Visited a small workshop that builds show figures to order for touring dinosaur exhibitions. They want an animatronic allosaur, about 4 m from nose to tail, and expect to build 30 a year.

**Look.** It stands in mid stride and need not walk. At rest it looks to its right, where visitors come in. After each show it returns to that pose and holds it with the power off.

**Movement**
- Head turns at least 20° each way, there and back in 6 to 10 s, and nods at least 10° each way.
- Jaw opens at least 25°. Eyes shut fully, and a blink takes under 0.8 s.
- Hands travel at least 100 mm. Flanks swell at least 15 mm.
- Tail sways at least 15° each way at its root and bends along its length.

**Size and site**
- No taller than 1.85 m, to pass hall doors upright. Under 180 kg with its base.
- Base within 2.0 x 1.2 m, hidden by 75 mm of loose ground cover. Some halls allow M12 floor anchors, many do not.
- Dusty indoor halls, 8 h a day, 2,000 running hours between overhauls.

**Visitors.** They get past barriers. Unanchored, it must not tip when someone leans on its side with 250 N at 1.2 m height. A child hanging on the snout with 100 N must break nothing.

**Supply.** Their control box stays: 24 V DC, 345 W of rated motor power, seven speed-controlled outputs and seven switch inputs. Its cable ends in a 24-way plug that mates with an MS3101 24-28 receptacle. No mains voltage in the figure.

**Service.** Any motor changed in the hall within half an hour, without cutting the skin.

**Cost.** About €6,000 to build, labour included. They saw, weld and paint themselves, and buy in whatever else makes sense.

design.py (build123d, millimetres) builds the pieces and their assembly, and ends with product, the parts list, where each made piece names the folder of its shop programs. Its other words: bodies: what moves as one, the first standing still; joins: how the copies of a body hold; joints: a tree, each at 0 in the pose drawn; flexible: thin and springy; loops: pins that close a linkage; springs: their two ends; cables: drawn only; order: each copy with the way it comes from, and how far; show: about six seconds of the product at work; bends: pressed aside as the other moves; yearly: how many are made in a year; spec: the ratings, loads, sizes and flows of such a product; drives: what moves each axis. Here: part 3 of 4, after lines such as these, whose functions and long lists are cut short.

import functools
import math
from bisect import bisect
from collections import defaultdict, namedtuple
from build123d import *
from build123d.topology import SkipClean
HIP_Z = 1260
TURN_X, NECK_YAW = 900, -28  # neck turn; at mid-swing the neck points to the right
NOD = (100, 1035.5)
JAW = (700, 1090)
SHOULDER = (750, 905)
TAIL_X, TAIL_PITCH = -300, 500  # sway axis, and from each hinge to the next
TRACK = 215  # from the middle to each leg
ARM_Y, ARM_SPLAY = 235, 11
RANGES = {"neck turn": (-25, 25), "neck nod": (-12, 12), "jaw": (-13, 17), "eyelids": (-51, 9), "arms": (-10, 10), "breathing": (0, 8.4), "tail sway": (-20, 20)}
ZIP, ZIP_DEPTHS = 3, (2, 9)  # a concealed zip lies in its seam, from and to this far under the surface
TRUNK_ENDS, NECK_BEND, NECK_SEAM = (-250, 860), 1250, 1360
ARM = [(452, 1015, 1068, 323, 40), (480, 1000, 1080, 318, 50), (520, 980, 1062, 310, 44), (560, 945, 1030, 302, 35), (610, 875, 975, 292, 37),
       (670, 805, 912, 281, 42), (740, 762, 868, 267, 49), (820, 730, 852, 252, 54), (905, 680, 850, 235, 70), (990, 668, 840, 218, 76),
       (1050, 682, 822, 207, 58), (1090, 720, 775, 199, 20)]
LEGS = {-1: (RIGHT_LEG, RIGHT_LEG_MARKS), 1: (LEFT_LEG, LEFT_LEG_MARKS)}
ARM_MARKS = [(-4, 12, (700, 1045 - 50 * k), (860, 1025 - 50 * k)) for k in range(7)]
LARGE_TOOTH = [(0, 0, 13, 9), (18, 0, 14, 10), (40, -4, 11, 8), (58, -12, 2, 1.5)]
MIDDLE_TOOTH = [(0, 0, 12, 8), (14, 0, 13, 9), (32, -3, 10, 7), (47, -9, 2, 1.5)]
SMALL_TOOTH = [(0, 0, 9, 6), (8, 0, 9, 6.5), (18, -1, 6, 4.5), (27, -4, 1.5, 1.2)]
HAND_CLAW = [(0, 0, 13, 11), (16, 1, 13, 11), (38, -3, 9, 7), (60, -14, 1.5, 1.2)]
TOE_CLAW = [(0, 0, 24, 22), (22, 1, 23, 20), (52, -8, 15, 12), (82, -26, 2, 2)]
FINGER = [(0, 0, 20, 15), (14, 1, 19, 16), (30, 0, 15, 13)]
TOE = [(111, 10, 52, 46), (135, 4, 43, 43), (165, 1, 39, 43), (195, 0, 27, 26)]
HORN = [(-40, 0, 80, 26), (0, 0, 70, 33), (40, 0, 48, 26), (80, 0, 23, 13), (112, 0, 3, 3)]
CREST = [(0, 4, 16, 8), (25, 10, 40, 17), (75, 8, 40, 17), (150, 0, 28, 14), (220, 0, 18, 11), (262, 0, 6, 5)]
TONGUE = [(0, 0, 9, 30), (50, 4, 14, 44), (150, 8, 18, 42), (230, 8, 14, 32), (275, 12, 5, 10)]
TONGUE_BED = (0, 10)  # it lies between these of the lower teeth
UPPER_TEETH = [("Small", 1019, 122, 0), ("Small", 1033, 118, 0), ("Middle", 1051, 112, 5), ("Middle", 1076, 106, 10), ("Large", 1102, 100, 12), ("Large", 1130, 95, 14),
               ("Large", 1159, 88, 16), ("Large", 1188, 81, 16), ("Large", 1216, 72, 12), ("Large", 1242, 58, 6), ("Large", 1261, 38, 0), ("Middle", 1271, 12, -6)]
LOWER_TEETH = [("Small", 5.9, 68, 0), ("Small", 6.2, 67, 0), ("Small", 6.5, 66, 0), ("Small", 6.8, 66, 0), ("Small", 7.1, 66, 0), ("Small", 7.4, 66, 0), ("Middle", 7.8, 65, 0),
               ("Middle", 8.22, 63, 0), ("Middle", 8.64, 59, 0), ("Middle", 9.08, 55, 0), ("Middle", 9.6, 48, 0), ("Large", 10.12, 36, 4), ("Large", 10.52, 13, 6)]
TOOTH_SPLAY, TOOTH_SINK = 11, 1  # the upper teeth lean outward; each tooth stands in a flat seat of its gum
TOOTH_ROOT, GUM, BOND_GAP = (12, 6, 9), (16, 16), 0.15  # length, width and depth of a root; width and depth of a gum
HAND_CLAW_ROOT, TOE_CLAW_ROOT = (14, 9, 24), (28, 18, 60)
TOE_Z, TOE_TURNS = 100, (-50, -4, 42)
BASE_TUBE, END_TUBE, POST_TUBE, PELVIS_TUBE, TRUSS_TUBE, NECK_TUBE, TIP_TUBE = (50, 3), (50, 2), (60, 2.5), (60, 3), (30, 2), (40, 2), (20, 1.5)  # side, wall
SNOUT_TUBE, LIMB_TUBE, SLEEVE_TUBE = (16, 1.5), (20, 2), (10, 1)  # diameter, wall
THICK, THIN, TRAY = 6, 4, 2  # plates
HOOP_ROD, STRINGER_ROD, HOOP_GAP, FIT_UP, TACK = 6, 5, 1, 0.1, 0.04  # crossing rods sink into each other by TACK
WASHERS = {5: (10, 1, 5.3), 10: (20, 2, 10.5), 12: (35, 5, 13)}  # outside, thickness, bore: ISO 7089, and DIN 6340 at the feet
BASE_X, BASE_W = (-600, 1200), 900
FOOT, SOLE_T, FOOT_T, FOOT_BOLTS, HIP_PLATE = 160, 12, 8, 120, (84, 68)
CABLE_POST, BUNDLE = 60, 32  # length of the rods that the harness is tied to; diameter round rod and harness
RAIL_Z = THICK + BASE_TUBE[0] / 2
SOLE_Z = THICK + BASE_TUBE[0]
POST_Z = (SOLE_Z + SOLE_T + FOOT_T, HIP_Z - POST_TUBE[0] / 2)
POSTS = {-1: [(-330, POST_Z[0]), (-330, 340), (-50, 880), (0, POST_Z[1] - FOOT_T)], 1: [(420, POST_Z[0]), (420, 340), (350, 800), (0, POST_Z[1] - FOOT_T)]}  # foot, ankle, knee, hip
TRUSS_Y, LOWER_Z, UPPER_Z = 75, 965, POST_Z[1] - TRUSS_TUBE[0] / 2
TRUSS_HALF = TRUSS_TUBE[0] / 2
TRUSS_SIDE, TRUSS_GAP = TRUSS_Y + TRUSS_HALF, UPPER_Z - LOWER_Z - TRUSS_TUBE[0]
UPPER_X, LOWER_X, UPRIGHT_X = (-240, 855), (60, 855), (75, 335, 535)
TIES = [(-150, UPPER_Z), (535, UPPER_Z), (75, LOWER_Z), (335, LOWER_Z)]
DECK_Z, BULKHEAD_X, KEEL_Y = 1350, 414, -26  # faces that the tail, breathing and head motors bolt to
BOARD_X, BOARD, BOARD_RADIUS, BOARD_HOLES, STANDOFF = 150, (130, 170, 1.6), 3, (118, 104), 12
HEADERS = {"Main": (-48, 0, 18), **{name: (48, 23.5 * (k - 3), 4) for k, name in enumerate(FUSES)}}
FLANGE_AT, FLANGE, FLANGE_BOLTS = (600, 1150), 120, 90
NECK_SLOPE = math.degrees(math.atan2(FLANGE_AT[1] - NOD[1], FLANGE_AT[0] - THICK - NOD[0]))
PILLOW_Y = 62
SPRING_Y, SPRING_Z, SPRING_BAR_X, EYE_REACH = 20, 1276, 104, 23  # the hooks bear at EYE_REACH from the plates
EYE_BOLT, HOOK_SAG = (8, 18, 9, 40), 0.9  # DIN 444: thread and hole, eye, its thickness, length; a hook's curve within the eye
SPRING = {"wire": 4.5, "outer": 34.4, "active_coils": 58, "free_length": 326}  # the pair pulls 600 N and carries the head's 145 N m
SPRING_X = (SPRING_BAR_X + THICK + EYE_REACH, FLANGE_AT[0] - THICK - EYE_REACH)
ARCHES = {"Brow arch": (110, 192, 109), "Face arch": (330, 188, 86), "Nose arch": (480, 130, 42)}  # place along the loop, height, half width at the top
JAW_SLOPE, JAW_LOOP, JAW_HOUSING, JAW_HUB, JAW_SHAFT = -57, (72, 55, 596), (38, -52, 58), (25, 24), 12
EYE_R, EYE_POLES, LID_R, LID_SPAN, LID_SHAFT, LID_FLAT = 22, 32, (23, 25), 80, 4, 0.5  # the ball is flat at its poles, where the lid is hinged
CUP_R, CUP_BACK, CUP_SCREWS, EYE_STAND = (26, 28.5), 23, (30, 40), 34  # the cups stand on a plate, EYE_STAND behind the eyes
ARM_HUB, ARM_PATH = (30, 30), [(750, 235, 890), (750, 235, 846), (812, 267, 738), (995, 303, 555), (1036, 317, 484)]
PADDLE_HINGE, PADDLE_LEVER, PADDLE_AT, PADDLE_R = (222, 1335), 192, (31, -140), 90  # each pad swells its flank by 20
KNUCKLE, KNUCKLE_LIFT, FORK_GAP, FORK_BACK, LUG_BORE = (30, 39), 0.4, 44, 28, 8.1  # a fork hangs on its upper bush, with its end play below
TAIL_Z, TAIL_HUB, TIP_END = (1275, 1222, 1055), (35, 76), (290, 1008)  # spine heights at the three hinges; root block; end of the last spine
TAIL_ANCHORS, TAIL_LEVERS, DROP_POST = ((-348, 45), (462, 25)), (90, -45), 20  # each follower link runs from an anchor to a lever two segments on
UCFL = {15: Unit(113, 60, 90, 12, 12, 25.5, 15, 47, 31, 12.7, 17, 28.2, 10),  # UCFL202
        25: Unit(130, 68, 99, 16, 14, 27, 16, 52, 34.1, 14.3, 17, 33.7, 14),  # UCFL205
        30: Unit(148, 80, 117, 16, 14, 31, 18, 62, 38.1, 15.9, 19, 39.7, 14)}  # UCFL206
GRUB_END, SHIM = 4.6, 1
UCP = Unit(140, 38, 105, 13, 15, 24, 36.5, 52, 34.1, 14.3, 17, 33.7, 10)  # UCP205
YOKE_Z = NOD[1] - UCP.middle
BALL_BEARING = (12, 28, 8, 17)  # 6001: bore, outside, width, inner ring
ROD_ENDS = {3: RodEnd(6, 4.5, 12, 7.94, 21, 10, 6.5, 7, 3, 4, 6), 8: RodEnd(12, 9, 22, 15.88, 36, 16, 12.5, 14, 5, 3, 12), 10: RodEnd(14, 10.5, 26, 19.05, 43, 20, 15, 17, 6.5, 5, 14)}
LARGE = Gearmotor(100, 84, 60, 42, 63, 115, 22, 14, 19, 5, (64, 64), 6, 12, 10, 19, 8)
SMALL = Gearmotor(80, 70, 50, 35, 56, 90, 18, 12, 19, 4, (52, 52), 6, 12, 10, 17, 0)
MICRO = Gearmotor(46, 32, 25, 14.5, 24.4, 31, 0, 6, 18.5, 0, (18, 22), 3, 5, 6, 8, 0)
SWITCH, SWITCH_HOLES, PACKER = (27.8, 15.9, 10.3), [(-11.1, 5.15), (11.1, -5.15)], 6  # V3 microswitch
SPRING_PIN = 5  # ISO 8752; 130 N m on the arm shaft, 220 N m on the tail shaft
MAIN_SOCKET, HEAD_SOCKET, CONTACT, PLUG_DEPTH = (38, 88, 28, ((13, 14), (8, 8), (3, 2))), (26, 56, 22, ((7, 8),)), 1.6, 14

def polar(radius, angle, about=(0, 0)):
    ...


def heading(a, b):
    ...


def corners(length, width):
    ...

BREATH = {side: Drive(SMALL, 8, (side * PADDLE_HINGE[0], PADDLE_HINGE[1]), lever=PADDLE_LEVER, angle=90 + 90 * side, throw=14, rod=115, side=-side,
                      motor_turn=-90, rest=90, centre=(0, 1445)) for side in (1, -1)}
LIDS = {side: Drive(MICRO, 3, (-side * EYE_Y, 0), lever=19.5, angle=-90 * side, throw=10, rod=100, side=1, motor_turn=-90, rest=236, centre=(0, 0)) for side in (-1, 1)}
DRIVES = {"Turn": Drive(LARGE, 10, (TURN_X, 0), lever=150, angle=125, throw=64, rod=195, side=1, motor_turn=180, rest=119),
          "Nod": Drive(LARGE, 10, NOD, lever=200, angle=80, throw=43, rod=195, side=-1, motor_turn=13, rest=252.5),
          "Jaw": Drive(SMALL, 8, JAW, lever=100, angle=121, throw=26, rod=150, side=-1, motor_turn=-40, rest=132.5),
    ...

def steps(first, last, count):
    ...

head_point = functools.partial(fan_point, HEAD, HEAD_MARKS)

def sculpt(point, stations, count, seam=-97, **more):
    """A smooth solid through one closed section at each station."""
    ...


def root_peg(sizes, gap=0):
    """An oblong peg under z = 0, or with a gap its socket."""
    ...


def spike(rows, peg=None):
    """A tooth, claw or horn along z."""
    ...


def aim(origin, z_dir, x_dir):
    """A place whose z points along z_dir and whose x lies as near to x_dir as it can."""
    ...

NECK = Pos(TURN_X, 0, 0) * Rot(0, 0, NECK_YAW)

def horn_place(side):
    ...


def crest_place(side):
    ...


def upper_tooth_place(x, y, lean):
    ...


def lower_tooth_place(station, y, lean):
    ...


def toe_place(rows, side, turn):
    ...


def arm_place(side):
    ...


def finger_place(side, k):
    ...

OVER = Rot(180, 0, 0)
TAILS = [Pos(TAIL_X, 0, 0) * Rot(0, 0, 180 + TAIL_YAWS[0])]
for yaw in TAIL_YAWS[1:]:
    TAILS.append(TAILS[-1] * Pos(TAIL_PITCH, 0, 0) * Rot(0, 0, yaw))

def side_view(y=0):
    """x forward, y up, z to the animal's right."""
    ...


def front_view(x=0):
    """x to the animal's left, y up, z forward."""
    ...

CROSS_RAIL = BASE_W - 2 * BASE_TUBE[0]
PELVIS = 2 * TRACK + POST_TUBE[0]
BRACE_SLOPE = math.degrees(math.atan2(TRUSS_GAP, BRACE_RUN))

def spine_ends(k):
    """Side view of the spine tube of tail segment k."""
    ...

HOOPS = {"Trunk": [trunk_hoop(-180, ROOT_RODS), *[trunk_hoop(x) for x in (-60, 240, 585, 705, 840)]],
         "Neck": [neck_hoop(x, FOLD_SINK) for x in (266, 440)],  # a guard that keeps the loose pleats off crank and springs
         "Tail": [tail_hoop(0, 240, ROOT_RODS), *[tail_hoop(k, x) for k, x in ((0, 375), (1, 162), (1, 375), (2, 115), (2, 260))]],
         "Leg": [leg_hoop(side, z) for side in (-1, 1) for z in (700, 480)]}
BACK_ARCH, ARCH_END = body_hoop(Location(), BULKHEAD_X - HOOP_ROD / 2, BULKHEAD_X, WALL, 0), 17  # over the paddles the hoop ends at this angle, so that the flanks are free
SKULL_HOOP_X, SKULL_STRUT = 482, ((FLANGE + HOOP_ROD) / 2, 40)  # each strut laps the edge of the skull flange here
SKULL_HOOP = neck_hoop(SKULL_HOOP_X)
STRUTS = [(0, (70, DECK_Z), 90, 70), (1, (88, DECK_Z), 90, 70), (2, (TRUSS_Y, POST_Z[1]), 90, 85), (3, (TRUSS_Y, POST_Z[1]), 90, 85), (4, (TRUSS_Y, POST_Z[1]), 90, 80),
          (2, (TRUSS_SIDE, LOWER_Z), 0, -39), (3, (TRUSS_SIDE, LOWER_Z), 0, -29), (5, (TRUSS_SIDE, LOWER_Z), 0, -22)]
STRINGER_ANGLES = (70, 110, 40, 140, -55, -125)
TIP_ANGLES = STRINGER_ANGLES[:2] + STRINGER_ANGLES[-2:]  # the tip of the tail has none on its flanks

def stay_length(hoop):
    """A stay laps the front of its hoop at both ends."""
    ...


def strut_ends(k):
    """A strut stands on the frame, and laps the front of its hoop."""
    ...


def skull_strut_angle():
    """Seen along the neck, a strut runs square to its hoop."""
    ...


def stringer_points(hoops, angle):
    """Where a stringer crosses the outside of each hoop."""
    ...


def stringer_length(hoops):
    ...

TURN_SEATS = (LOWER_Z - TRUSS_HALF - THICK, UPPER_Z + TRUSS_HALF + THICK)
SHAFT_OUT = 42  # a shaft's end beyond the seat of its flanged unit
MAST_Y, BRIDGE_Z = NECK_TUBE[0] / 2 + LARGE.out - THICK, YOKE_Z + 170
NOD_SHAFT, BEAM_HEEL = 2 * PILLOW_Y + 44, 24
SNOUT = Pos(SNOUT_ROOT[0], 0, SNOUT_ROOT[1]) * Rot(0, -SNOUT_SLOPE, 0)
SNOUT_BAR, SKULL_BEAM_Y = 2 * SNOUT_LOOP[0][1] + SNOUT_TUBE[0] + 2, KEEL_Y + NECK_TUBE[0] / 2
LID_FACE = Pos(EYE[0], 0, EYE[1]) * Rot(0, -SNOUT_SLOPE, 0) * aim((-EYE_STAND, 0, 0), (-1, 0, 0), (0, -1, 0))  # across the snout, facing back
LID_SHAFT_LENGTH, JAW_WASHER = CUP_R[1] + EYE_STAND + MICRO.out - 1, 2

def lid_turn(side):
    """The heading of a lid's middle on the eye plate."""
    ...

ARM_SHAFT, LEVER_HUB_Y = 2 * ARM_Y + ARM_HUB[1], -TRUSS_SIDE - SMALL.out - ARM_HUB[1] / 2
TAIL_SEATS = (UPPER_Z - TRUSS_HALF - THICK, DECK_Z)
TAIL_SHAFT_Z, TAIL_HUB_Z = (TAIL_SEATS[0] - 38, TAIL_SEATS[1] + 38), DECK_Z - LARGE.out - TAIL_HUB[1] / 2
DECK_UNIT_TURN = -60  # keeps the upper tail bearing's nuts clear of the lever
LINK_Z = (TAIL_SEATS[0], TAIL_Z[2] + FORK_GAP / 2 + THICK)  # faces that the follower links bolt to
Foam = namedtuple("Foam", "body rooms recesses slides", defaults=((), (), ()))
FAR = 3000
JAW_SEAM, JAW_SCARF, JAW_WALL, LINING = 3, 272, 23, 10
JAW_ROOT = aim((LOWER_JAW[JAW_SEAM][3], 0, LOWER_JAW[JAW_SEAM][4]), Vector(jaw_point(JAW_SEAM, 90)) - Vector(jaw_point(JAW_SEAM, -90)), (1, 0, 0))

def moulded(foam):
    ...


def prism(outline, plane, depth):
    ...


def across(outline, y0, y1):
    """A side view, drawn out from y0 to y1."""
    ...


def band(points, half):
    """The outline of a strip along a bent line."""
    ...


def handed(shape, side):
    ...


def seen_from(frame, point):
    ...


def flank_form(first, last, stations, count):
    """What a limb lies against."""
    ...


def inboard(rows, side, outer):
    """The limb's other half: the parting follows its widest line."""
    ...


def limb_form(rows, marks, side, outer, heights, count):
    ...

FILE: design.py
def arm_foam(side, outer):
    x, z = SHOULDER
    slope = Plane((0, side * ARM_Y, z), x_dir=(1, 0, 0), z_dir=(0, *polar(-1, side * ARM_SPLAY)))
    line = [(px, (pz - z) / math.cos(math.radians(ARM_SPLAY))) for px, _, pz in ARM_PATH[1:]]
    channel = prism(band(line, LIMB_TUBE[0] / 2), slope.offset(-LIMB_TUBE[0] / 2), LIMB_TUBE[0])
    pocket = across([(x - 18, z - 80), (x + 30, z - 80), (x + 24, z + 22), (x - 24, z + 22)], side * (ARM_Y - 19), side * (ARM_Y + 24))  # hub and tube swing free in the shoulder
    shaft = Solid.make_cylinder(9, ARM_Y, Plane((x, 0, z), z_dir=(0, side, 0)))
    against = [arm_place(side).inverse() * flank_form(620, TRUNK_ENDS[1], 10, 48), shaft]
    return Foam(limb_form(ARM, ARM_MARKS, side, outer, steps(ARM[0][0], ARM[-1][0], 46), 16),
                [inboard([ARM[0], ARM[-1]], side, outer), *against * outer, channel, pocket], against * (not outer))


def make_outer_arm_skin(side):
    return moulded(arm_foam(side, True))


def make_inner_arm_skin(side):
    return moulded(arm_foam(side, False))


def digit_foam(rows, claw_root):
    return Foam(spike(rows), slides=[Pos(0, 0, rows[-1][0]) * root_peg(claw_root)])


def make_toe():
    return moulded(digit_foam(TOE, TOE_CLAW_ROOT))


def make_finger():
    return moulded(digit_foam(FINGER, HAND_CLAW_ROOT))


def make_tongue():
    return spike(TONGUE)


# ---------------------------------------------------------------- teeth, claws, horns and crests
GUM_FRAMES = {"Upper": SNOUT * OVER, "Lower": Pos(JAW[0], 0, JAW[1]) * Rot(0, 70, 0)}  # x along the row of teeth, z toward their tips
TEETH = {row: [(size, place(at, side * y, lean)) for side in (1, -1) for size, at, y, lean in teeth[::side]]
         for row, teeth, place in (("Upper", UPPER_TEETH, upper_tooth_place), ("Lower", LOWER_TEETH, lower_tooth_place))}


def gum_line(row):
    """From tooth to tooth round the front of the jaw, and a little past the last ones."""
    points = [(GUM_FRAMES[row].inverse() * place).position for _, place in TEETH[row]]
    first, last = (a + (a - b).normalized() * GUM[0] for a, b in (points[:2], points[:-3:-1]))
    return [first, *points, last][::1 if first.Y > 0 else -1]


def gum_plan(row, offset):
    """All that lies inside a line this far outside the teeth."""
    line = [(p.X, p.Y) for p in gum_line(row)]
    with BuildPart() as part:
        with BuildSketch():
            with BuildLine():
                edge = Spline(band(line, offset)[len(line):])
                Line(edge @ 1, edge @ 0)
            make_face()
        extrude(amount=FAR / 6, both=True)
    return part.part


def gum_side(row, lift, way):
    """All that lies beyond a face this far toward the teeth's tips, or with way -1 behind it."""
    line = [(p.X, p.Z + lift) for p in gum_line(row) if p.Y > 0][1:-1]
    ends = [polar(4 * GUM[0], heading(b, a), a) for a, b in (line[:2], line[:-3:-1])]
    with BuildPart() as part:
        with BuildSketch(Plane.XZ):
            with BuildLine():
                Spline(ends[0], *line, ends[1])
                Polyline(ends[1], (ends[1][0], way * FAR), (ends[0][0], way * FAR), ends[0])
            make_face()
        extrude(amount=300, both=True)
    return part.part


def gum_bed(row, offset=GUM[0] / 2, depth=GUM[1]):
    return moulded(Foam(gum_plan(row, offset), [gum_side(row, -depth, -1)]))


def make_gum(row):
    """A stiff horseshoe with a seat and a socket for each tooth; it spreads a push on one of them over its whole bed in the foam."""
    with BuildPart() as part:
        add(moulded(Foam(gum_bed(row), [gum_side(row, 0, 1), gum_plan(row, -GUM[0] / 2)])))
        for size, place in TEETH[row]:
            seat = GUM_FRAMES[row].inverse() * place * Pos(0, 0, -TOOTH_SINK)
            _, _, length, width = {"Large": LARGE_TOOTH, "Middle": MIDDLE_TOOTH, "Small": SMALL_TOOTH}[size][1]
            with BuildSketch(Plane(seat)):
                Ellipse(length + 0.6, width + 0.6)
            extrude(amount=GUM[1], mode=Mode.SUBTRACT)
            add(seat * root_peg(TOOTH_ROOT, BOND_GAP), mode=Mode.SUBTRACT)
    return part.part


def make_large_tooth():
    return spike(LARGE_TOOTH, TOOTH_ROOT)


def make_middle_tooth():
    return spike(MIDDLE_TOOTH, TOOTH_ROOT)


def make_small_tooth():
    return spike(SMALL_TOOTH, TOOTH_ROOT)


def make_hand_claw():
    return spike(HAND_CLAW, HAND_CLAW_ROOT)


def make_toe_claw():
    return spike(TOE_CLAW, TOE_CLAW_ROOT)


def seated(rows, place):
    """A horn or crest whose root follows the left side of the face."""
    return moulded(Foam(spike(rows), [sculpt(seen_from(place, head_point), steps(6.5, 15.3, 32), 48)]))


@functools.cache
def make_horn(side):
    return seated(HORN, horn_place(1)) if side > 0 else handed(make_horn(1), side)


@functools.cache
def make_crest(side):
    return seated(CREST, crest_place(1)) if side > 0 else handed(make_crest(1), side)


# ---------------------------------------------------------------- where each copy goes, and in what order
PLACES, BODIES, JOINS, JOINTS, LOOPS, RODS, SLEEVES = defaultdict(list), defaultdict(list, frame=[]), [], [], [], {}, {}
X, Y, Z = Vector(1, 0, 0), Vector(0, 1, 0), Vector(0, 0, 1)
SIDES = {-1: "Right", 1: "Left"}
DETOURS = {"Thin nut M8-3": -Z * 100, "Thin nut M8-6": -Z * 100, "Spacer M10-1": -X * 400, "Cap screw M10x30-1": -X * 400, "Screw M3x6-1": X * 100,
           "Washer M10-1": -Y * 250, "Bolt M10x35-1": -Y * 250}  # fasteners that go in round a corner


def toward(place, way=Z):
    return (place * Pos(way)).position - place.position


class Bench:
    """Something that is built up step by step, in its own frame."""

    def __init__(self, name, body=None, frame=Location()):
        self.name, self.body, self.frame, self.steps, self.then = name, body or name, frame, [], None

    def step(self, names, moves):
        if (detour := DETOURS.get(names[0], self.then)) is not None:
            moves = [*moves, detour]
        self.steps.append({"put": names, **({"path": [tuple(toward(self.frame, move)) for move in moves]} if moves else {})})

    def copy(self, piece, place, body=None, **joins):
        PLACES[piece].append(self.frame * place)
        name = f"{piece}-{len(PLACES[piece])}"
        BODIES[body or self.body].append(name)
        JOINS.extend([name, other, kind] for kind, others in joins.items() for other in ([others] if isinstance(others, str) else others))
        return name

    def put(self, piece, place, *moves, body=None, **joins):
        """One copy, and the straight moves that lead from its place outward."""
        name = self.copy(piece, place, body, **joins)
        self.step([name], moves)
        return name

    def drop(self, piece, place, travel=40, **more):
        """A copy that goes on along its own z."""
        return self.put(piece, place, toward(place) * travel, **more)

    def fit(self, other, *moves):
        self.steps.append({"group": other.name, "steps": other.steps})
        self.step(["@" + other.name], moves)


def hinge(name, on, moves, place, **more):
    JOINTS.append({"name": name, "type": "hinge", "on": on, "moves": moves, "at": tuple(place.position), "axis": tuple(toward(place)),
                   **({"range": RANGES[name]} if name in RANGES else {}), **more})


def along(a, b, y=0):
    return side_view(y) * Pos(*a) * Rot(0, 0, heading(a, b))


def fit_hoop(bench, section, k, carriers, move):
    hoop = HOOPS[section][k]
    place = bench.frame.inverse() * hoop.place
    name = bench.put(f"{section} hoop {k + 1}", place, move)
    bench.drop(f"{section} stay {k + 1}", place * Pos(-stay_length(hoop) / 2, hoop.stay, (hoop.rod + hoop.stay_rod) / 2 - TACK) * Rot(0, 90, 0), 600, weld=[name, *carriers])
    return name


def fit_stringers(bench, piece, hoops, names, angles=STRINGER_ANGLES):
    for angle in angles:
        a, b = stringer_points(hoops, angle)
        place = bench.frame.inverse() * aim((a + b) / 2, b - a, Z) * Pos(0, 0, -stringer_length(hoops) / 2)
        bench.put(piece, place, Vector(0, *polar(200, angle)), weld=names)


def fit_cable_post(bench, start, carrier, tied_at, angle, move=None):
    """A rod along x; the harness lies beside it, at angle from the left upward, and is tied to it later."""
    place = Pos(start) * front_view() * Rot(0, 0, angle)
    post = bench.put("Cable post", place, move or toward(place, X) * 100, weld=carrier)
    CABLE_TIES.append((bench.frame * place * Pos((BUNDLE - HOOP_ROD) / 2, 0, tied_at), bench.body, post))


def tie_harness(figure, *also):
    while CABLE_TIES:
        place, body, post = CABLE_TIES.pop(0)
        figure.steps.append({"put": [figure.copy("Cable tie", place, body, tie=[post, *also])], "in_place": "tied"})


def fit_cross_pin(bench, length, hub_place, *held, body=None):
    """Through a hub and its shaft, with its slot in the line of the load."""
    bench.drop(f"Spring pin {SPRING_PIN}x{length}", hub_place * Rot(90, 0, 0) * Rot(0, 0, 90) * Pos(0, 0, length / 2), length + 15, body=body, press=held)


def fit_grub(bench, shaft, ring, body):
    unit = UCFL[shaft]
    bench.drop("Grub screw", ring * Pos(0, 0, unit.ring - unit.short - GRUB_END) * Rot(90, 0, 0) * Pos(0, 0, shaft / 2 + 6), 10, body=body)


def fit_flanged_unit(bench, shaft, seat, thickness, turns, *moves, lock=True):
    """A flanged unit slid over its shaft, bolted through its plate and locked by its grub screw."""
    unit = UCFL[shaft]
    ring = seat * Pos(0, 0, unit.middle)
    bench.step([bench.copy(f"Flanged unit {shaft}", seat), bench.copy(f"Inner ring {shaft}", ring, turns)], moves)
    for x in (-unit.bolts / 2, unit.bolts / 2):
        bench.drop("Bolt M14x35" if unit.bolt == 14 else "Bolt M10x30", seat * Pos(x, 0, unit.flange) * Rot(0, 0, 30))
        bench.drop(f"Nut M{unit.bolt}", seat * Pos(x, 0, -thickness) * OVER * Rot(0, 0, 30), 20)
    if lock:
        fit_grub(bench, shaft, ring, turns)


def fit_motor(bench, name, face, *moves, then=None):
    """Gearmotor, rest switch and crank on their plate; then: the way out for the small parts, where the plate is boxed in."""
    drive, turns = DRIVES[name], f"{name.lower()} crank"
    motor, shaft = drive.motor, face * Pos(*drive.centre) * Rot(0, 0, heading(drive.centre, drive.crank_pin))
    bench.step([bench.copy(f"{name} motor", face * drive.motor_at), bench.copy(f"{name} motor shaft", shaft, turns)], moves)
    bench.then = then
    for p in drive.motor_screws:
        bench.drop("Screw M6x12" if motor.key else "Screw M3x8", face * Pos(*p, THIN), 16)
    bench.put("Switch packer", face * drive.stacked(THIN, PACKER), toward(face) * 20)
    for p in drive.packer_screws:
        bench.drop("Washer M5", face * Pos(*p, THIN + PACKER), 16)
        bench.drop("Screw M5x10", face * Pos(*p, THIN + PACKER + WASHERS[5][1]), 16)
    switch = face * drive.stacked(THIN + PACKER, SWITCH[2])
    bench.step([bench.copy("Rest switch", switch), leaf := bench.copy("Switch leaf", switch)], [toward(face) * 20])
    for p in drive.switch_screws:
        bench.drop("Screw M3x16", face * Pos(*p, THIN + PACKER + SWITCH[2]), 22)
    crank_copy = bench.drop("Short crank" if name in ("Arm", "Breath") else f"{name} crank", shaft * Pos(0, 0, motor.out - motor.crank_t), 12 + motor.boss, body=turns)
    screw = shaft * Pos(0, 0, motor.out - motor.crank_t / 2) * Rot(90, 0, 0)
    bench.drop("Set screw M5x10" if motor.key else "Set screw M3x5", screw * Pos(0, 0, motor.shaft / 2 + (10 if motor.key else 4.5)), 14, body=turns)
    bench.then = None
    hinge(turns, bench.body, turns, bench.frame * shaft)
    PRESSED.append([leaf, crank_copy])


def rod_length(bolt, span):
    return 2 * round((span - 2 * ROD_ENDS[bolt].reach) / 2 + 1.5 * bolt)


def fit_rod(bench, name, bolt, ends, *moves, body=None, spacers_from=None, sleeve=None):
    """A push rod between two pins. Each end: the face that its spacer stands on, its body, spacer, screw, and the depth of its lock nut."""
    end, body = ROD_ENDS[bolt], body or name.lower()
    lifts = [(2 * end.spacer + end.width if "Long" in spacer else end.spacer) + end.width / 2 for _, _, spacer, _, _ in ends]
    balls = [seat * Pos(0, 0, lift) for (seat, *_), lift in zip(ends, lifts)]
    a, b = (ball.position for ball in balls)
    line, span = aim(a, toward(balls[0]), b - a), (b - a).length
    RODS[name] = (bolt, rod_length(bolt, span))
    rod = Bench(body, frame=bench.frame)
    rod.put(name, line * Pos((span + RODS[name][1]) / 2, 0) * front_view())
    if sleeve:
        SLEEVES[sleeve] = math.floor(span - 2 * end.reach - bolt)
        rod.drop(sleeve, line * front_view(end.reach + bolt / 2), span)
    for eye, (_, pinned, *_) in zip((line, line * Pos(span, 0) * Rot(0, 0, 180)), ends):
        rod.put(f"Thin nut M{bolt}", eye * front_view(end.reach), toward(eye, -X) * 40)
        rod.step([rod.copy(f"Rod end M{bolt}", eye), rod.copy(f"Rod ball M{bolt}", eye, pinned)], [toward(eye, -X) * 40])
    if spacers_from:
        bench.fit(rod, *moves)
    for seat, pinned, spacer, _, _ in ends:
        bench.put(spacer, seat, spacers_from or toward(seat) * 10, body=pinned)
    if not spacers_from:
        bench.fit(rod, *moves)
    for ball, (seat, pinned, _, screw, nut) in zip(balls, ends):
        shim = SHIM * (bolt == 10 and not nut)  # so that the screw ends flush with the back of its crank
        if shim:
            bench.drop("Shim", ball * Pos(0, 0, end.width / 2), 10, body=pinned)
        if screw:
            bench.drop(screw, ball * Pos(0, 0, end.width / 2 + shim), int(screw.split("x")[1]) + 2, body=pinned)
        if nut:
            bench.drop(f"Thin nut M{bolt}", seat * Pos(0, 0, -nut) * OVER, bolt / 2 + 1, body=pinned)
    hinge(body, ends[0][1], body, bench.frame * balls[0])
    LOOPS.append({"between": [body, ends[1][1]], "at": tuple((bench.frame * balls[1]).position), "axis": tuple(toward(bench.frame * balls[1]))})


def fit_push_rod(bench, name, face, rocker, *moves, crank_spacer=None, lift=0):
    drive = DRIVES[name]
    spacer, screw = f"Spacer M{drive.bolt}", {8: "Cap screw M8x25", 10: "Cap screw M10x30"}[drive.bolt]
    fit_rod(bench, f"{name} rod", drive.bolt, [(face * Pos(*drive.crank_pin, drive.motor.out), f"{name.lower()} crank", crank_spacer or spacer, "Cap screw M8x40" if lift else screw, 0),
                                              (face * Pos(*drive.pin, drive.motor.out + lift), rocker, spacer, screw, THICK)], *moves)


PRESSED, CABLE_TIES = [], []
HEAD_PLUG_Y = FLANGE / 2 + HOOP_ROD + HEAD_SOCKET[0] / 2
SOCKET_PLACE = aim((POSTS[-1][0][0] + FOOT / 2 + 10, 0, MAIN_SOCKET[0] / 2), Y, Z)  # it lies on the floor, under the ground cover
TURN_FACE, TAIL_FACE = Pos(0, 0, LOWER_Z + TRUSS_HALF), Pos(0, 0, DECK_Z) * OVER
ARM_FACE, BREATH_FACE, NOD_FACE, KEEL_FACE = side_view(-TRUSS_SIDE), front_view(BULKHEAD_X), side_view(-NECK_TUBE[0] / 2), side_view(KEEL_Y)


def build_base(base):
    edge, half = (BASE_W - BASE_TUBE[0]) / 2, BASE_TUBE[0] / 2
    rails = [base.drop("Side rail", Pos(BASE_X[0], side * edge, RAIL_Z), 100) for side in (-1, 1)]
    for x in (BASE_X[0] + half + 10, BASE_X[1] - half - 10):
        base.drop("End rail", Pos(x, -CROSS_RAIL / 2, RAIL_Z) * Rot(0, 0, 90), 100, weld=rails)
        for side, rail in zip((-1, 1), rails):
            base.put("Anchor pad", Pos(x, side * (edge + 24), 0) * Rot(0, 0, 90 * side), Y * side * 150, weld=rail)
    for side, ((x, _), *_) in POSTS.items():
        rail = base.drop("Cross rail", Pos(x, -CROSS_RAIL / 2, RAIL_Z) * Rot(0, 0, 90), 100, weld=rails)
        base.drop("Sole plate", Pos(x, side * TRACK, SOLE_Z), weld=rail)
    for end in (front_view(BASE_X[0]) * Rot(0, 180, 0), front_view(BASE_X[1])):
        for side, rail in zip((-1, 1), rails):
            base.drop("Tube plug", Pos(0, side * edge, RAIL_Z) * end, press=rail)


def weld_trunk():
    trunk = Bench("skeleton", "frame")
    beam = trunk.put("Pelvis beam", Pos(0, -PELVIS / 2, HIP_Z) * Rot(0, 0, 90))
    upper = [trunk.put("Upper longeron", Pos(UPPER_X[0], side * TRUSS_Y, UPPER_Z), -Z * 100, weld=beam) for side in (-1, 1)]
    lower, gussets = [], []
    for side, top in zip((-1, 1), upper):
        out = Y * side * 300
        gussets.append(trunk.put("Gusset", side_view(side * (TRUSS_SIDE + THIN / 2) + THIN / 2) * Pos(0, HIP_Z), out, weld=[beam, top]))
        trunk.put("Pelvis cap", side_view(side * (PELVIS + THICK) / 2 + THICK / 2) * Pos(0, HIP_Z), out, weld=beam)
        posts = [trunk.put("Upright", along((x, LOWER_Z + TRUSS_HALF), (x, UPPER_Z), side * TRUSS_Y), out, weld=top) for x in UPRIGHT_X[:2 if side < 0 else 3]]
        lower.append(trunk.put("Lower longeron", Pos(LOWER_X[0], side * TRUSS_Y, LOWER_Z), out, weld=posts))
        trunk.put("Brace", side_view(side * TRUSS_Y) * Pos(UPRIGHT_X[0] + 40, UPPER_Z - TRUSS_HALF) * Rot(0, 0, -BRACE_SLOPE), out, weld=[top, lower[-1]])
        trunk.put("Arm hanger", side_view(side * (TRUSS_SIDE + THIN / 2) + THIN / 2) * Pos(*SHOULDER), out, weld=lower[-1])
    for x, z in TIES:
        trunk.put("Tie", Pos(x, TRUSS_HALF - TRUSS_Y, z) * Rot(0, 0, 90), Z * (200 if z == UPPER_Z else -200), weld=upper if z == UPPER_Z else lower)
    fit_cable_post(trunk, (TIES[1][0] - 10, 21, POST_Z[1] + HOOP_ROD / 2), "Tie-2", 45, 50)
    trunk.put("Turn motor plate", TURN_FACE * Pos(DRIVES["Turn"].centre[0], 0), Z * 20, X * 400, weld=lower)
    trunk.drop("Arm motor plate", ARM_FACE * Pos(DRIVES["Arm"].centre[0], (UPPER_Z + LOWER_Z) / 2), 200, weld=[upper[0], lower[0]])
    trunk.put("Neck bearing plate", Pos(TURN_X, 0, TURN_SEATS[0]), -Z * 150, weld=lower)
    trunk.drop("Neck bearing plate", Pos(TURN_X, 0, TURN_SEATS[1] - THICK), 150, weld=upper)
    trunk.put("Tail bearing plate", Pos(TAIL_X, 0, TAIL_SEATS[0]), -Z * 150, weld=upper)
    deck = trunk.put("Tail deck", TAIL_FACE * Pos(TAIL_X, 0), Z * 100, weld=gussets)
    trunk.drop("Board tray", Pos(BOARD_X, 0, POST_Z[1]), 200, weld=upper)
    bulkhead = trunk.put("Bulkhead", BREATH_FACE * Pos(0, POST_Z[1]), Z * 200, weld=upper)
    arch = trunk.put("Back arch", BACK_ARCH.place, Z * 300, weld=bulkhead)
    hoops = {k: fit_hoop(trunk, "Trunk", k, upper, X * (900 if k > 2 else -700)) for k in (2, 3, 4, 5, 1, 0)}
    for k, (hoop, (_, z), facing, _) in enumerate(STRUTS):
        place = HOOPS["Trunk"][hoop].place * Pos(0, 0, (HOOPS["Trunk"][hoop].rod + HOOP_ROD) / 2 - TACK)
        for side, *longerons in zip((-1, 1), upper, lower):
            foot, top = ((place * Pos(side * u, v)).position for u, v in strut_ends(k))
            seated_on = aim(foot, top - foot, Z if facing else Y * side)
            trunk.put(f"Trunk strut {k + 1}", seated_on, X * 10, Y * side * 400, weld=[hoops[hoop], deck if z == DECK_Z else longerons[z == LOWER_Z]])
    for k, angle in enumerate(STRINGER_ANGLES):
        trunk.put(f"Trunk stringer {k + 1}", Pos(0, 0, HIP_Z), Vector(0, *polar(300, angle)), weld=[*[arch] * (angle > 0), *hoops.values()])
    for side, points in POSTS.items():
        post = trunk.put("Hip plate", Pos(0, side * TRACK, points[-1][1]), -Z * 40, weld=beam)
        for k, part in ((2, "thigh"), (1, "shin"), (0, "ankle")):
            place = along(points[k], points[k + 1], side * TRACK)
            post = trunk.put(f"{SIDES[side]} {part} post", place, Y * side * 200, weld=post)
            for hoop in (side + 1, side + 2) if part == "shin" else ():
                fit_hoop(trunk, "Leg", hoop, [post], toward(place, -X) * 600)
        trunk.put("Foot plate", Pos(points[0][0], side * TRACK, SOLE_Z + SOLE_T), -Z * 50, weld=post)
    return trunk


def weld_yoke():
    yoke = Bench("yoke", frame=NECK)
    deck = yoke.put("Yoke plate", Pos(0, 0, YOKE_Z - THICK))
    shaft = yoke.drop("Turn shaft", Pos(0, 0, TURN_SEATS[0] - SHAFT_OUT), 150, weld=deck)
    masts = [yoke.put("Mast", side_view(y) * Pos(0, YOKE_Z), Z * 300, weld=deck) for y in (-MAST_Y, MAST_Y + THICK)]
    yoke.drop("Yoke bridge", Pos(0, 0, BRIDGE_Z), 200, weld=[shaft, *masts])
    fit_cable_post(yoke, (20, MAST_Y + THICK + HOOP_ROD / 2, 1149), masts[1], 7, 0)
    yoke.drop("Spring bar", front_view(SPRING_BAR_X) * Pos(0, SPRING_Z), 100, weld=masts)
    fit_spring_eyes(yoke, front_view(SPRING_BAR_X + THICK) * Pos(0, SPRING_Z))
    return yoke


def fit_spring_eyes(bench, face):
    """Each eye stands between two nuts, which set the spring's pull."""
    for y in (-SPRING_Y, SPRING_Y):
        eye = Bench(f"spring eye {len(PLACES['Eye bolt']) + 1}", bench.body, bench.frame)
        eye.put("Eye bolt", face * Pos(y, 0, EYE_REACH - (EYE_BOLT[0] - SPRING["wire"]) / 2 + HOOK_SAG) * Rot(0, 0, 90))
        eye.put("Nut M8", face * Pos(y, 0), toward(face) * -30)
        bench.fit(eye, toward(face) * 40)
        bench.drop("Nut M8", face * Pos(y, 0, -THICK) * OVER, 15)

def build_neck():
    neck = Bench("neck", frame=NECK)
    beam = neck.put("Neck beam", side_view() * Pos(*NOD) * Rot(0, 0, NECK_SLOPE) * Pos(-BEAM_HEEL, 0))
    neck.drop("Nod shaft", side_view(NOD_SHAFT / 2) * Pos(*NOD), 200, weld=beam)
    flange = neck.drop("Neck flange", front_view(FLANGE_AT[0] - THICK) * Pos(0, FLANGE_AT[1]), weld=beam)
    for side in (-1, 1):
        neck.put("Flange rib", side_view(side * (NECK_TUBE[0] + THIN) / 2 + THIN / 2) * Pos(FLANGE_AT[0] - THICK, FLANGE_AT[1]), Vector(-100, side * 100, 0), weld=[beam, flange])
    neck.drop("Nod motor plate", NOD_FACE * Pos(*DRIVES["Nod"].centre), weld=beam)
    hoops = [fit_hoop(neck, "Neck", k, [beam], X * 400) for k in (0, 1)]
    stay = (NECK.inverse() * PLACES["Neck stay 1"][0]).position
    fit_cable_post(neck, (stay.X - CABLE_POST / 2, 48.5, stay.Z + HOOP_ROD - TACK), "Neck stay 1-1", 45, 45, X * 200)
    fit_stringers(neck, "Neck stringer", HOOPS["Neck"], hoops)
    fit_motor(neck, "Nod", NOD_FACE, Y * 22, -X * 450)
    fit_spring_eyes(neck, front_view(FLANGE_AT[0] - THICK) * Pos(0, SPRING_Z) * OVER)
    for side in (-1, 1):
        ring = Pos(NOD[0], side * PILLOW_Y, NOD[1]) * Rot(0, 0, 90 - 90 * side) * Rot(-90, 0, 0)
        neck.step([neck.copy("Pillow block", Pos(NOD[0], side * PILLOW_Y, YOKE_Z), "yoke"), neck.copy("Pillow ring", ring)], [Y * side * 100])
        fit_grub(neck, 25, ring, "neck")
    return neck


def fit_skull_hoop(head, flange):
    """The hoop that holds the rear edge of the head's skin stands on four struts."""
    place = NECK.inverse() * SKULL_HOOP.place
    hoop, (c, s) = head.put("Skull hoop", place, -X * 100), polar(1, skull_strut_angle())
    for u, v in corners(2, 2):
        strut = place * Pos(u * SKULL_STRUT[0], v * SKULL_STRUT[1]) * Rot(0, 0, heading((0, 0), (u * c, v * s)))
        head.put("Skull strut", strut, toward(strut, Vector(100, 0, 60)), weld=[hoop, flange])


def fit_eyes(head, eye_plate):
    """One crank closes both lids: the right lever points up and the left one down."""
    stack = ROD_ENDS[3].spacer + ROD_ENDS[3].width
    for side, drive in LIDS.items():
        name, pivot = SIDES[side], LID_FACE * Pos(*drive.pivot)
        body, eye, turned = f"{name.lower()} lid", pivot * Pos(0, 0, -EYE_STAND) * Rot(0, 0, 90 + 90 * side), pivot * Rot(0, 0, drive.angle)
        head.drop("Lid bush", pivot * Pos(0, 0, THIN), press=eye_plate)
        ball, socket = Bench(f"{name.lower()} eyeball", "neck", NECK), Bench(f"{name.lower()} eye", "neck", NECK)
        cup, place = socket.put("Eye cup", eye), pivot * Pos(0, 0, -EYE_STAND) * Rot(0, 0, lid_turn(side))
        ball.put("Eye", eye, glue=cup)
        lid = ball.put(f"{name} eyelid", place, toward(place, X) * 60, body=body)
        socket.fit(ball, toward(eye, -X) * 60)
        head.fit(socket, toward(SNOUT, X) * 10, Y * side * 100)
        for inset in CUP_SCREWS:
            head.drop("Screw M3x12", eye * Pos(-inset, 0, EYE_STAND + THIN), 20)
            head.drop("Thin nut M3", eye * Pos(-inset, 0, EYE_STAND - THIN) * OVER, 10)
        head.drop("Lid shaft", turned * Pos(0, 0, MICRO.out - LID_SHAFT_LENGTH), 70, body=body, glue=lid)
        head.drop("Lid lever", turned * Pos(0, 0, MICRO.out - MICRO.crank_t), 15, body=body)
        head.drop("Set screw M3x5", turned * Pos(0, 0, MICRO.out - MICRO.crank_t / 2) * Rot(90, 0, 0) * Pos(0, 0, LID_SHAFT / 2 - LID_FLAT + 5), 10, body=body)
        hinge("left eyelid" if side > 0 else "eyelids", "neck", body, NECK * pivot)
    for side, drive in LIDS.items():
        name, outer = SIDES[side].lower(), side > 0
        crank_end = (LID_FACE * Pos(*drive.crank_pin, MICRO.out + stack * outer), "lid crank", "Spacer M3", "Cap screw M3x25" if outer else None, 0)
        lever_end = (LID_FACE * Pos(*drive.pin, MICRO.out), f"{name} lid", *(("Long spacer M3", "Cap screw M3x25") if outer else ("Spacer M3", "Cap screw M3x16")), 0)
        fit_rod(head, "Lid rod", 3, [crank_end, lever_end], toward(LID_FACE) * 10, Y * side * 250, body=f"{name} lid rod")


def build_head():
    head = Bench("skull", "neck", NECK)
    keel = head.put("Skull keel", KEEL_FACE * Pos(*JAW))
    flange = head.put("Skull flange", front_view(FLANGE_AT[0]) * Pos(0, FLANGE_AT[1]), -X * 50, weld=keel)
    housing = head.drop("Jaw housing", side_view(JAW_HOUSING[2]) * Pos(*JAW), 150, weld=keel)
    cross = head.put("Snout bar", SNOUT * Pos(0, -SNOUT_BAR / 2) * Rot(0, 0, 90), Y * 300, weld=keel)
    beam = head.put("Skull beam", side_view(SKULL_BEAM_Y) * Pos(FLANGE_AT[0] + THICK, FLANGE_AT[1]), Y * 300, weld=[keel, flange, cross])
    head.put("Jaw cheek", side_view(KEEL_Y + NECK_TUBE[0] + THIN) * Pos(*JAW), Y * 200, weld=[beam, housing])
    fit_cable_post(head, (FLANGE_AT[0], (FLANGE + HOOP_ROD) / 2, FLANGE_AT[1]), flange, 35, 0)
    loop = head.put("Snout loop", SNOUT, toward(SNOUT, -Z) * 200, weld=cross)
    eye_plate = head.put("Eye plate", LID_FACE, toward(SNOUT, X) * 100, weld=keel)
    arches = [head.drop(name, SNOUT * Pos(x, 0), 250, weld=loop) for name, (x, *_) in ARCHES.items()]
    head.drop("Snout ridge", SNOUT, 100, weld=[*arches, loop])
    fit_skull_hoop(head, flange)
    fit_motor(head, "Jaw", KEEL_FACE, Y * 25, Vector(-100, 0, 250))
    fit_motor(head, "Lid", LID_FACE, toward(SNOUT, X) * 40, Y * 250)
    fit_eyes(head, eye_plate)

    _, right, left = JAW_HOUSING
    head.drop("Jaw sleeve", side_view(left - BALL_BEARING[2]) * Pos(*JAW), 200, body="jaw")
    for seat in (side_view(right) * Pos(*JAW), side_view(left) * Pos(*JAW) * OVER):
        ring = seat * Pos(0, 0, -BALL_BEARING[2])
        head.step([head.copy("Jaw bearing", ring, press=housing), head.copy("Jaw bearing ring", ring, "jaw")], [toward(seat) * 100])
    jaw = Bench("jaw", frame=NECK)
    hubs = [side_view(side * JAW_LOOP[0]) * Pos(*JAW) * Rot(0, 0, JAW_SLOPE) for side in (-1, 1)]
    frame = jaw.put("Jaw loop", Pos(JAW[0], 0, JAW[1]) * Rot(0, -JAW_SLOPE, 0))
    right_hub, _ = [jaw.put("Jaw hub", place, toward(place, -X) * 50, weld=frame) for place in hubs]
    jaw.put("Jaw lever", hubs[0] * Pos(0, 0, -JAW_HUB[1] / 2 - THICK) * Rot(0, 0, DRIVES["Jaw"].angle - JAW_SLOPE), toward(hubs[0], -X) * 80, weld=right_hub)
    head.fit(jaw, -Z * 250)
    for y in (right, left + JAW_WASHER):
        head.put("Jaw washer", side_view(y) * Pos(*JAW), -Z * 150, body="jaw")
    head.drop("Jaw shaft", side_view(JAW_LOOP[0] + JAW_HUB[1] / 2) * Pos(*JAW), 220, body="jaw")
    for place in hubs:
        head.drop("Set screw M5x10", place * Rot(90, 0, 0) * Pos(0, 0, JAW_SHAFT / 2 + 10), 15, body="jaw")
    fit_push_rod(head, "Jaw", KEEL_FACE, "jaw", -Y * 150, crank_spacer="Long spacer", lift=ROD_ENDS[8].spacer + ROD_ENDS[8].width)
    return head


def weld_tail(k):
    tail = Bench(f"tail {k + 1}", frame=TAILS[k])
    a, b = spine_ends(k)
    spine = tail.put(f"Tail spine {k + 1}", along(a, b))
    if k:
        back = tail.put("Fork back", front_view(FORK_BACK) * Pos(0, TAIL_Z[k]), -X * 50, weld=spine)
        tail.drop(f"Upper lug {k}", Pos(0, 0, TAIL_Z[k] + FORK_GAP / 2), weld=back)
        tail.put(f"Lower lug {k}", Pos(0, 0, TAIL_Z[k] - FORK_GAP / 2 - THICK), -Z * 40, weld=back)
    else:
        root = tail.put("Tail hub", Pos(0, 0, TAIL_HUB_Z), -X * 50, weld=spine)
        tail.put("Tail lever", TAILS[0].inverse() * TAIL_FACE * Pos(TAIL_X, 0, LARGE.out - THICK) * Rot(0, 0, DRIVES["Tail"].angle), Z * 100, weld=root)
    hoops = [fit_hoop(tail, "Tail", n, [spine], toward(along(a, b), X) * 500) for n in (2 * k, 2 * k + 1)]
    fit_stringers(tail, f"Tail stringer {k + 1}", HOOPS["Tail"][2 * k:2 * k + 2], hoops, STRINGER_ANGLES if k < 2 else TIP_ANGLES)
    if k == 0:
        tail.put("Drop post", Pos(*TAIL_ANCHORS[1], LINK_Z[1] + 2 * ROD_ENDS[8].spacer + ROD_ENDS[8].width), Y * 150, weld=spine)
        shaft = tail.drop("Tail shaft", Pos(0, 0, TAIL_SHAFT_Z[0]), 200)
        fit_cross_pin(tail, 40, Pos(0, 0, TAIL_HUB_Z), root, shaft)
    if k < 2:
        joint = Pos(TAIL_PITCH, 0, TAIL_Z[k + 1] + KNUCKLE_LIFT)
        knuckle = tail.put("Knuckle", joint, X * 50, weld=spine)
        for end in (joint, joint * OVER):
            tail.drop("Tail bush", end * Pos(0, 0, KNUCKLE[1] / 2), press=knuckle)
    return tail


def fit_tail(figure):
    fit_motor(figure, "Tail", TAIL_FACE, Z * 25, X * 110, Y * 400, then=-X * 500)
    figure.fit(weld_tail(0), -X * 300)
    fit_flanged_unit(figure, 25, Pos(TAIL_X, 0, TAIL_SEATS[0]) * OVER * Rot(0, 0, -90), THICK, "tail 1", -Z * 45, Y * 300)
    fit_flanged_unit(figure, 25, Pos(TAIL_X, 0, TAIL_SEATS[1]) * Rot(0, 0, DECK_UNIT_TURN), THIN, "tail 1", Z * 300)
    hinge("tail sway", "frame", "tail 1", Pos(TAIL_X, 0, TAIL_Z[0]))
    fit_push_rod(figure, "Tail", TAIL_FACE, "tail 1", -Z * 5, Vector(-360, 180, 0))
    for k in (1, 2):
        figure.fit(weld_tail(k), toward(TAILS[k], X) * 150)
        figure.drop("Tail pin", TAILS[k] * Pos(0, 0, TAIL_Z[k] - FORK_GAP / 2), 150, body=f"tail {k + 1}")
        figure.drop("Nut M6", TAILS[k] * Pos(0, 0, TAIL_Z[k] - FORK_GAP / 2 - THICK) * OVER, body=f"tail {k + 1}")
        hinge(f"tail hinge {k + 1}", f"tail {k}", f"tail {k + 1}", TAILS[k] * Pos(0, 0, TAIL_Z[k]))
    pin = ("Spacer M8", "Cap screw M8x25")
    fit_rod(figure, "Tail link 1", 8, [(Pos(*TAIL_ANCHORS[0], LINK_Z[0]) * OVER, "frame", *pin, THICK), (TAILS[1] * Pos(0, TAIL_LEVERS[0], LINK_Z[0]) * OVER, "tail 2", *pin, THICK)],
            -Z * 5, toward(TAILS[0], Vector(500, 150, 0)), sleeve="Link sleeve 1")
    fit_rod(figure, "Tail link 2", 8, [(PLACES["Drop post"][0] * OVER, "tail 1", *pin, 0), (TAILS[2] * Pos(0, TAIL_LEVERS[1], LINK_Z[1]), "tail 3", *pin, THICK)],
            toward(TAILS[1], Vector(60, -30, 0)), toward(TAILS[1], Vector(600, -80, 0)), spacers_from=Y * 200, sleeve="Link sleeve 2")


def fit_arms(figure):
    seats = [aim((SHOULDER[0], side * TRUSS_SIDE, SHOULDER[1]), -Y * side, X * side) for side in (-1, 1)]
    for seat in seats:
        fit_flanged_unit(figure, 15, seat, THIN, "arms", toward(seat) * 10, Vector(60, 0, -22), X * 300, lock=False)
    shaft = figure.drop("Arm shaft", side_view(ARM_SHAFT / 2) * Pos(*SHOULDER), 600, body="arms")
    for seat in seats:
        fit_grub(figure, 15, seat * Pos(0, 0, UCFL[15].middle), "arms")
    rocker, place = Bench("arm lever", "arms"), side_view(LEVER_HUB_Y) * Pos(*SHOULDER) * Rot(0, 0, 90)
    block = rocker.put("Arm hub", place)
    rocker.put("Arm lever", ARM_FACE * Pos(*SHOULDER, SMALL.out - THICK) * Rot(0, 0, DRIVES["Arm"].angle), Y * 50, weld=block)
    figure.fit(rocker, -Y * 300)
    fit_cross_pin(figure, 28, place, block, shaft, body="arms")
    hinge("arms", "frame", "arms", side_view() * Pos(*SHOULDER))
    fit_motor(figure, "Arm", ARM_FACE, Y * 45, X * 600)
    fit_push_rod(figure, "Arm", ARM_FACE, "arms", -Y * 10, X * 500)
    for side in (-1, 1):
        arm = Bench(f"{SIDES[side].lower()} arm", "arms", arm_place(side))
        place = side_view(side * ARM_Y) * Pos(*SHOULDER) * Rot(0, 0, 90)
        block = arm.put("Arm hub", place)
        arm.put(f"{SIDES[side]} arm tube", Pos(SHOULDER[0], side * ARM_Y, SHOULDER[1]), -Z * 50, weld=block)
        figure.fit(arm, Y * side * 150)
        fit_cross_pin(figure, 28, arm_place(side) * place, block, shaft, body="arms")


def fit_paddles(figure):
    fit_motor(figure, "Breath", BREATH_FACE, -X * 70, Z * 400)
    stack = ROD_ENDS[8].spacer + ROD_ENDS[8].width
    for side, name in ((1, "breathing"), (-1, "right flank")):
        drive, body = BREATH[side], f"{SIDES[side].lower()} paddle"
        pivot = BREATH_FACE * Pos(*drive.pivot)
        middle = pivot * Pos(0, 0, SMALL.out - THICK / 2) * (Location() if side > 0 else Rot(0, 0, drive.angle + BREATH[1].angle) * OVER)
        paddle = Bench(body)
        rocker = paddle.put("Paddle rocker", middle * Pos(0, 0, -THICK / 2))
        ring = middle * Pos(*PADDLE_AT) * front_view() * Rot(0, 0, 90)
        paddle.drop("Paddle pad", ring, glue=paddle.drop("Paddle loop", ring, weld=rocker))
        paddle.put("Paddle bush", pivot * Pos(0, 0, THIN + FIT_UP), -X * 30, press=rocker)
        figure.fit(paddle, X * 2, Y * side * 400)
        figure.drop("Paddle pin", pivot * Pos(0, 0, THIN))
        figure.drop("Nut M6", pivot * OVER, 15)
        hinge(name, "frame", body, pivot)
    for side in (1, -1):
        drive, outer = BREATH[side], side < 0
        crank_end = (BREATH_FACE * Pos(*drive.crank_pin, SMALL.out + stack * outer), "breath crank", "Spacer M8", "Cap screw M8x40" if outer else None, 0)
        lever_end = (BREATH_FACE * Pos(*drive.pin, SMALL.out), f"{SIDES[side].lower()} paddle", *(("Long spacer", "Cap screw M8x40") if outer else ("Spacer M8", "Cap screw M8x25")), THICK)
        fit_rod(figure, "Breath rod", 8, [crank_end, lever_end], X * 30, Z * 400, body=f"{SIDES[side].lower()} breath rod")


def fit_neck(figure):
    fit_motor(figure, "Turn", TURN_FACE, -Z * 58, X * 500)
    fit_arms(figure)
    figure.fit(weld_yoke(), X * 400)
    fit_flanged_unit(figure, 30, Pos(TURN_X, 0, TURN_SEATS[0]) * OVER * Rot(0, 0, 90), THICK, "yoke", -Z * 200)
    fit_flanged_unit(figure, 30, Pos(TURN_X, 0, TURN_SEATS[1]) * Rot(0, 0, -90), THICK, "yoke", Z * 200)
    hinge("neck turn", "frame", "yoke", Pos(TURN_X, 0, NOD[1]))
    fit_push_rod(figure, "Turn", TURN_FACE, "yoke", Z * 30, Vector(300, 90, 0))
    figure.frame = NECK
    figure.fit(build_neck(), Z * 2, X * 300)
    for x, y in corners(UCP.bolts, 2 * PILLOW_Y):
        foot = Pos(NOD[0] + x, y, YOKE_Z)
        figure.drop("Washer M10", foot * Pos(0, 0, UCP.flange), body="yoke")
        figure.drop("Bolt M10x35", foot * Pos(0, 0, UCP.flange + 2), body="yoke")
        figure.drop("Nut M10", foot * Pos(0, 0, -THICK) * OVER, 14, body="yoke")
    hinge("neck nod", "yoke", "neck", NECK * side_view() * Pos(*NOD))
    fit_push_rod(figure, "Nod", NOD_FACE, "yoke", -Y * 20, -X * 70, -Y * 250)
    for y in (-SPRING_Y, SPRING_Y):
        figure.put("Balance spring", front_view(SPRING_X[0]) * Pos(y, SPRING_Z), Z * 300, body="yoke")
    figure.frame = Location()


def fit_head(figure):
    figure.frame = NECK
    figure.fit(build_head(), X * 200)
    for p in corners(FLANGE_BOLTS, FLANGE_BOLTS):
        seam = front_view(FLANGE_AT[0]) * Pos(0, FLANGE_AT[1]) * Pos(*p)
        figure.drop("Bolt M10x20", seam * Pos(0, 0, -THICK) * OVER, 22, body="neck")
        figure.drop("Thin nut M10", seam * Pos(0, 0, THICK), 10, body="neck")
    joined = front_view(FLANGE_AT[0]) * Pos(HEAD_PLUG_Y, FLANGE_AT[1]) * OVER
    figure.step([socket := figure.copy("Head socket", joined, "neck"), figure.copy("Head plug", joined, "neck")], [Y * 100])
    hinge("jaw", "neck", "jaw", NECK * side_view() * Pos(*JAW) * OVER)
    figure.frame = Location()
    tie_harness(figure, socket)


def header_place(name):
    x, y, _ = HEADERS[name]
    return Pos(BOARD_X + x, y, POST_Z[1] + TRAY + STANDOFF + BOARD[2]) * Rot(0, 0, 180 * (x < 0))


def fit_wiring(figure):
    figure.put("Main socket", SOCKET_PLACE, Y * 100, Z * 200)
    for a, b, part in zip(POSTS[-1], POSTS[-1][1:], ("ankle", "shin", "thigh")):
        place = along(a, b, -TRACK) * front_view(0.6 * math.dist(a, b)) * Rot(0, 0, 180)
        figure.steps.append({"put": [figure.copy("Leg tie", place, tie=f"Right {part} post-1")], "in_place": "tied"})
    tray = Pos(BOARD_X, 0, POST_Z[1])
    for p in corners(*BOARD_HOLES):
        figure.put("Standoff", tray * Pos(*p, TRAY), Z * 80, Y * 500)
        figure.drop("Screw M3x6", tray * Pos(*p) * OVER, 10)
    board = Bench("terminal board", "frame")
    bare = board.put("Terminal board", tray * Pos(0, 0, TRAY + STANDOFF))
    for name in HEADERS:
        kind = "Main" if name == "Main" else "Drive"
        board.step([board.copy(f"{kind} header", header_place(name), solder=bare), board.copy(f"{kind} plug", header_place(name))], [Z * 20])
    figure.fit(board, Z * 60, Y * 500)
    for p in corners(*BOARD_HOLES):
        figure.put("Screw M3x6", tray * Pos(*p, TRAY + STANDOFF + BOARD[2]), Z * 60, Y * 500)
    tie_harness(figure)


FIGURE = Bench("frame")
build_base(FIGURE)
FIGURE.fit(weld_trunk(), Z * 200)
for foot_side, (foot, *_) in POSTS.items():
    for bolt_at in corners(FOOT_BOLTS, FOOT_BOLTS):
        on_foot = Pos(foot[0], foot_side * TRACK, POST_Z[0]) * Pos(*bolt_at)
        FIGURE.drop("Foot washer", on_foot)
        FIGURE.drop("Bolt M12x25", on_foot * Pos(0, 0, WASHERS[12][1]))
fit_paddles(FIGURE)
fit_tail(FIGURE)
fit_neck(FIGURE)
fit_wiring(FIGURE)


def dress_limbs(figure, flanks):
    for side, name in SIDES.items():
        hoops = [f"Leg hoop {side + k}-1" for k in (2, 3)]
        inner = figure.put(f"{name} inner leg skin", Location(), Y * side * -170, X * side * 900, glue=hoops)
        outer = figure.put(f"{name} outer leg skin", Location(), Y * side * 300, glue=[inner, flanks[side], *hoops])
        for turn in TOE_TURNS:
            place = toe_place(LEGS[side][0], side, turn)
            toe = figure.drop("Toe", place, 100, glue=outer if turn < 0 else inner)
            figure.drop("Toe claw", place * Pos(0, 0, TOE[-1][0]), glue=toe)
        # Each shoulder is glued to its flank, and the hide runs on over the seam. The arm is glued to its tube only from the elbow down, so the foam of the upper arm takes the swing.
        tube_copy = f"{name} arm tube-1"
        inner = figure.put(f"{name} inner arm skin", arm_place(side), Vector(0, -side * 25, -25), -Z * 300, body="arms", glue=[tube_copy, *[flanks[side]] * (side < 0)])
        outer = figure.put(f"{name} outer arm skin", arm_place(side), Y * side * 200, body="arms", glue=[inner, tube_copy])
        for k in (-1, 0, 1):
            finger = figure.drop("Finger", finger_place(side, k), body="arms", glue={-side: inner, 0: [inner, outer], side: outer}[k])
            figure.drop("Hand claw", finger_place(side, k) * Pos(0, 0, FINGER[-1][0]), body="arms", glue=finger)


def fit_teeth(figure, row, bed, *moves):
    teeth = Bench(f"{row.lower()} teeth", figure.body, NECK)
    gum = teeth.put(f"{row} gum", GUM_FRAMES[row], glue=bed)
    for size, place in TEETH[row]:
        teeth.drop(f"{size} tooth", place * Pos(0, 0, -TOOTH_SINK), TOOTH_ROOT[2] + 3, glue=gum)
    figure.fit(teeth, *moves)


def dress_head(figure):
    figure.frame, figure.body = NECK, "neck"
    cheeks, halves, skull = [], [], [f"{name}-1" for name in ("Skull hoop", "Snout loop", *ARCHES)]
    for k, (side, name) in enumerate(SIDES.items()):
        cheeks.append(figure.put(f"{name} head skin", Location(), Y * side * 300, glue=[*skull, f"Eye cup-{k + 1}", *cheeks]))
        figure.drop(f"{name} horn", horn_place(side), 80, glue=cheeks[-1])
        figure.put(f"{name} crest", crest_place(side), toward(crest_place(side), X) * 60, glue=cheeks[-1])
    roof, upper, lower = Bench("palate", "neck", NECK), *GUM_FRAMES.values()
    under_loop = SNOUT * Pos(0, 0, -SNOUT_TUBE[0] / 2 - LINING)
    roof.drop("Palate zip", under_loop * Pos(0, 0, ZIP_DEPTHS[0]), glue=roof.put("Palate", under_loop, glue=["Snout loop-1", *cheeks]))
    figure.fit(roof, toward(upper) * 90, toward(upper, Vector(250, 0, 80)))
    fit_teeth(figure, "Upper", cheeks, toward(upper) * 60, toward(upper, X) * 400)
    throat = figure.put("Throat flap", JAW_ROOT, toward(side_view(), Vector(*polar(700, JAW_SLOPE))), glue=cheeks)
    figure.body = "jaw"
    for side, name in SIDES.items():
        halves.append(figure.put(f"{name} jaw skin", JAW_ROOT, Y * side * 250, glue=["Jaw loop-1", throat, *halves]))
    floor = figure.put("Mouth floor", lower, toward(lower) * 25, toward(lower, Vector(400, 0, 100)), glue=halves)
    back, tip = (Vector(TEETH["Lower"][k][1].position.X, 0, TEETH["Lower"][k][1].position.Z) for k in TONGUE_BED)
    figure.put("Tongue", aim(back, tip - back, X) * Pos(TONGUE[0][2], 0, 0), toward(lower, Vector(300, 0, 120)), glue=floor)
    fit_teeth(figure, "Lower", [floor, *halves], toward(lower) * 20, toward(lower, X) * 400)
    figure.frame, figure.body = Location(), "frame"
    return cheeks
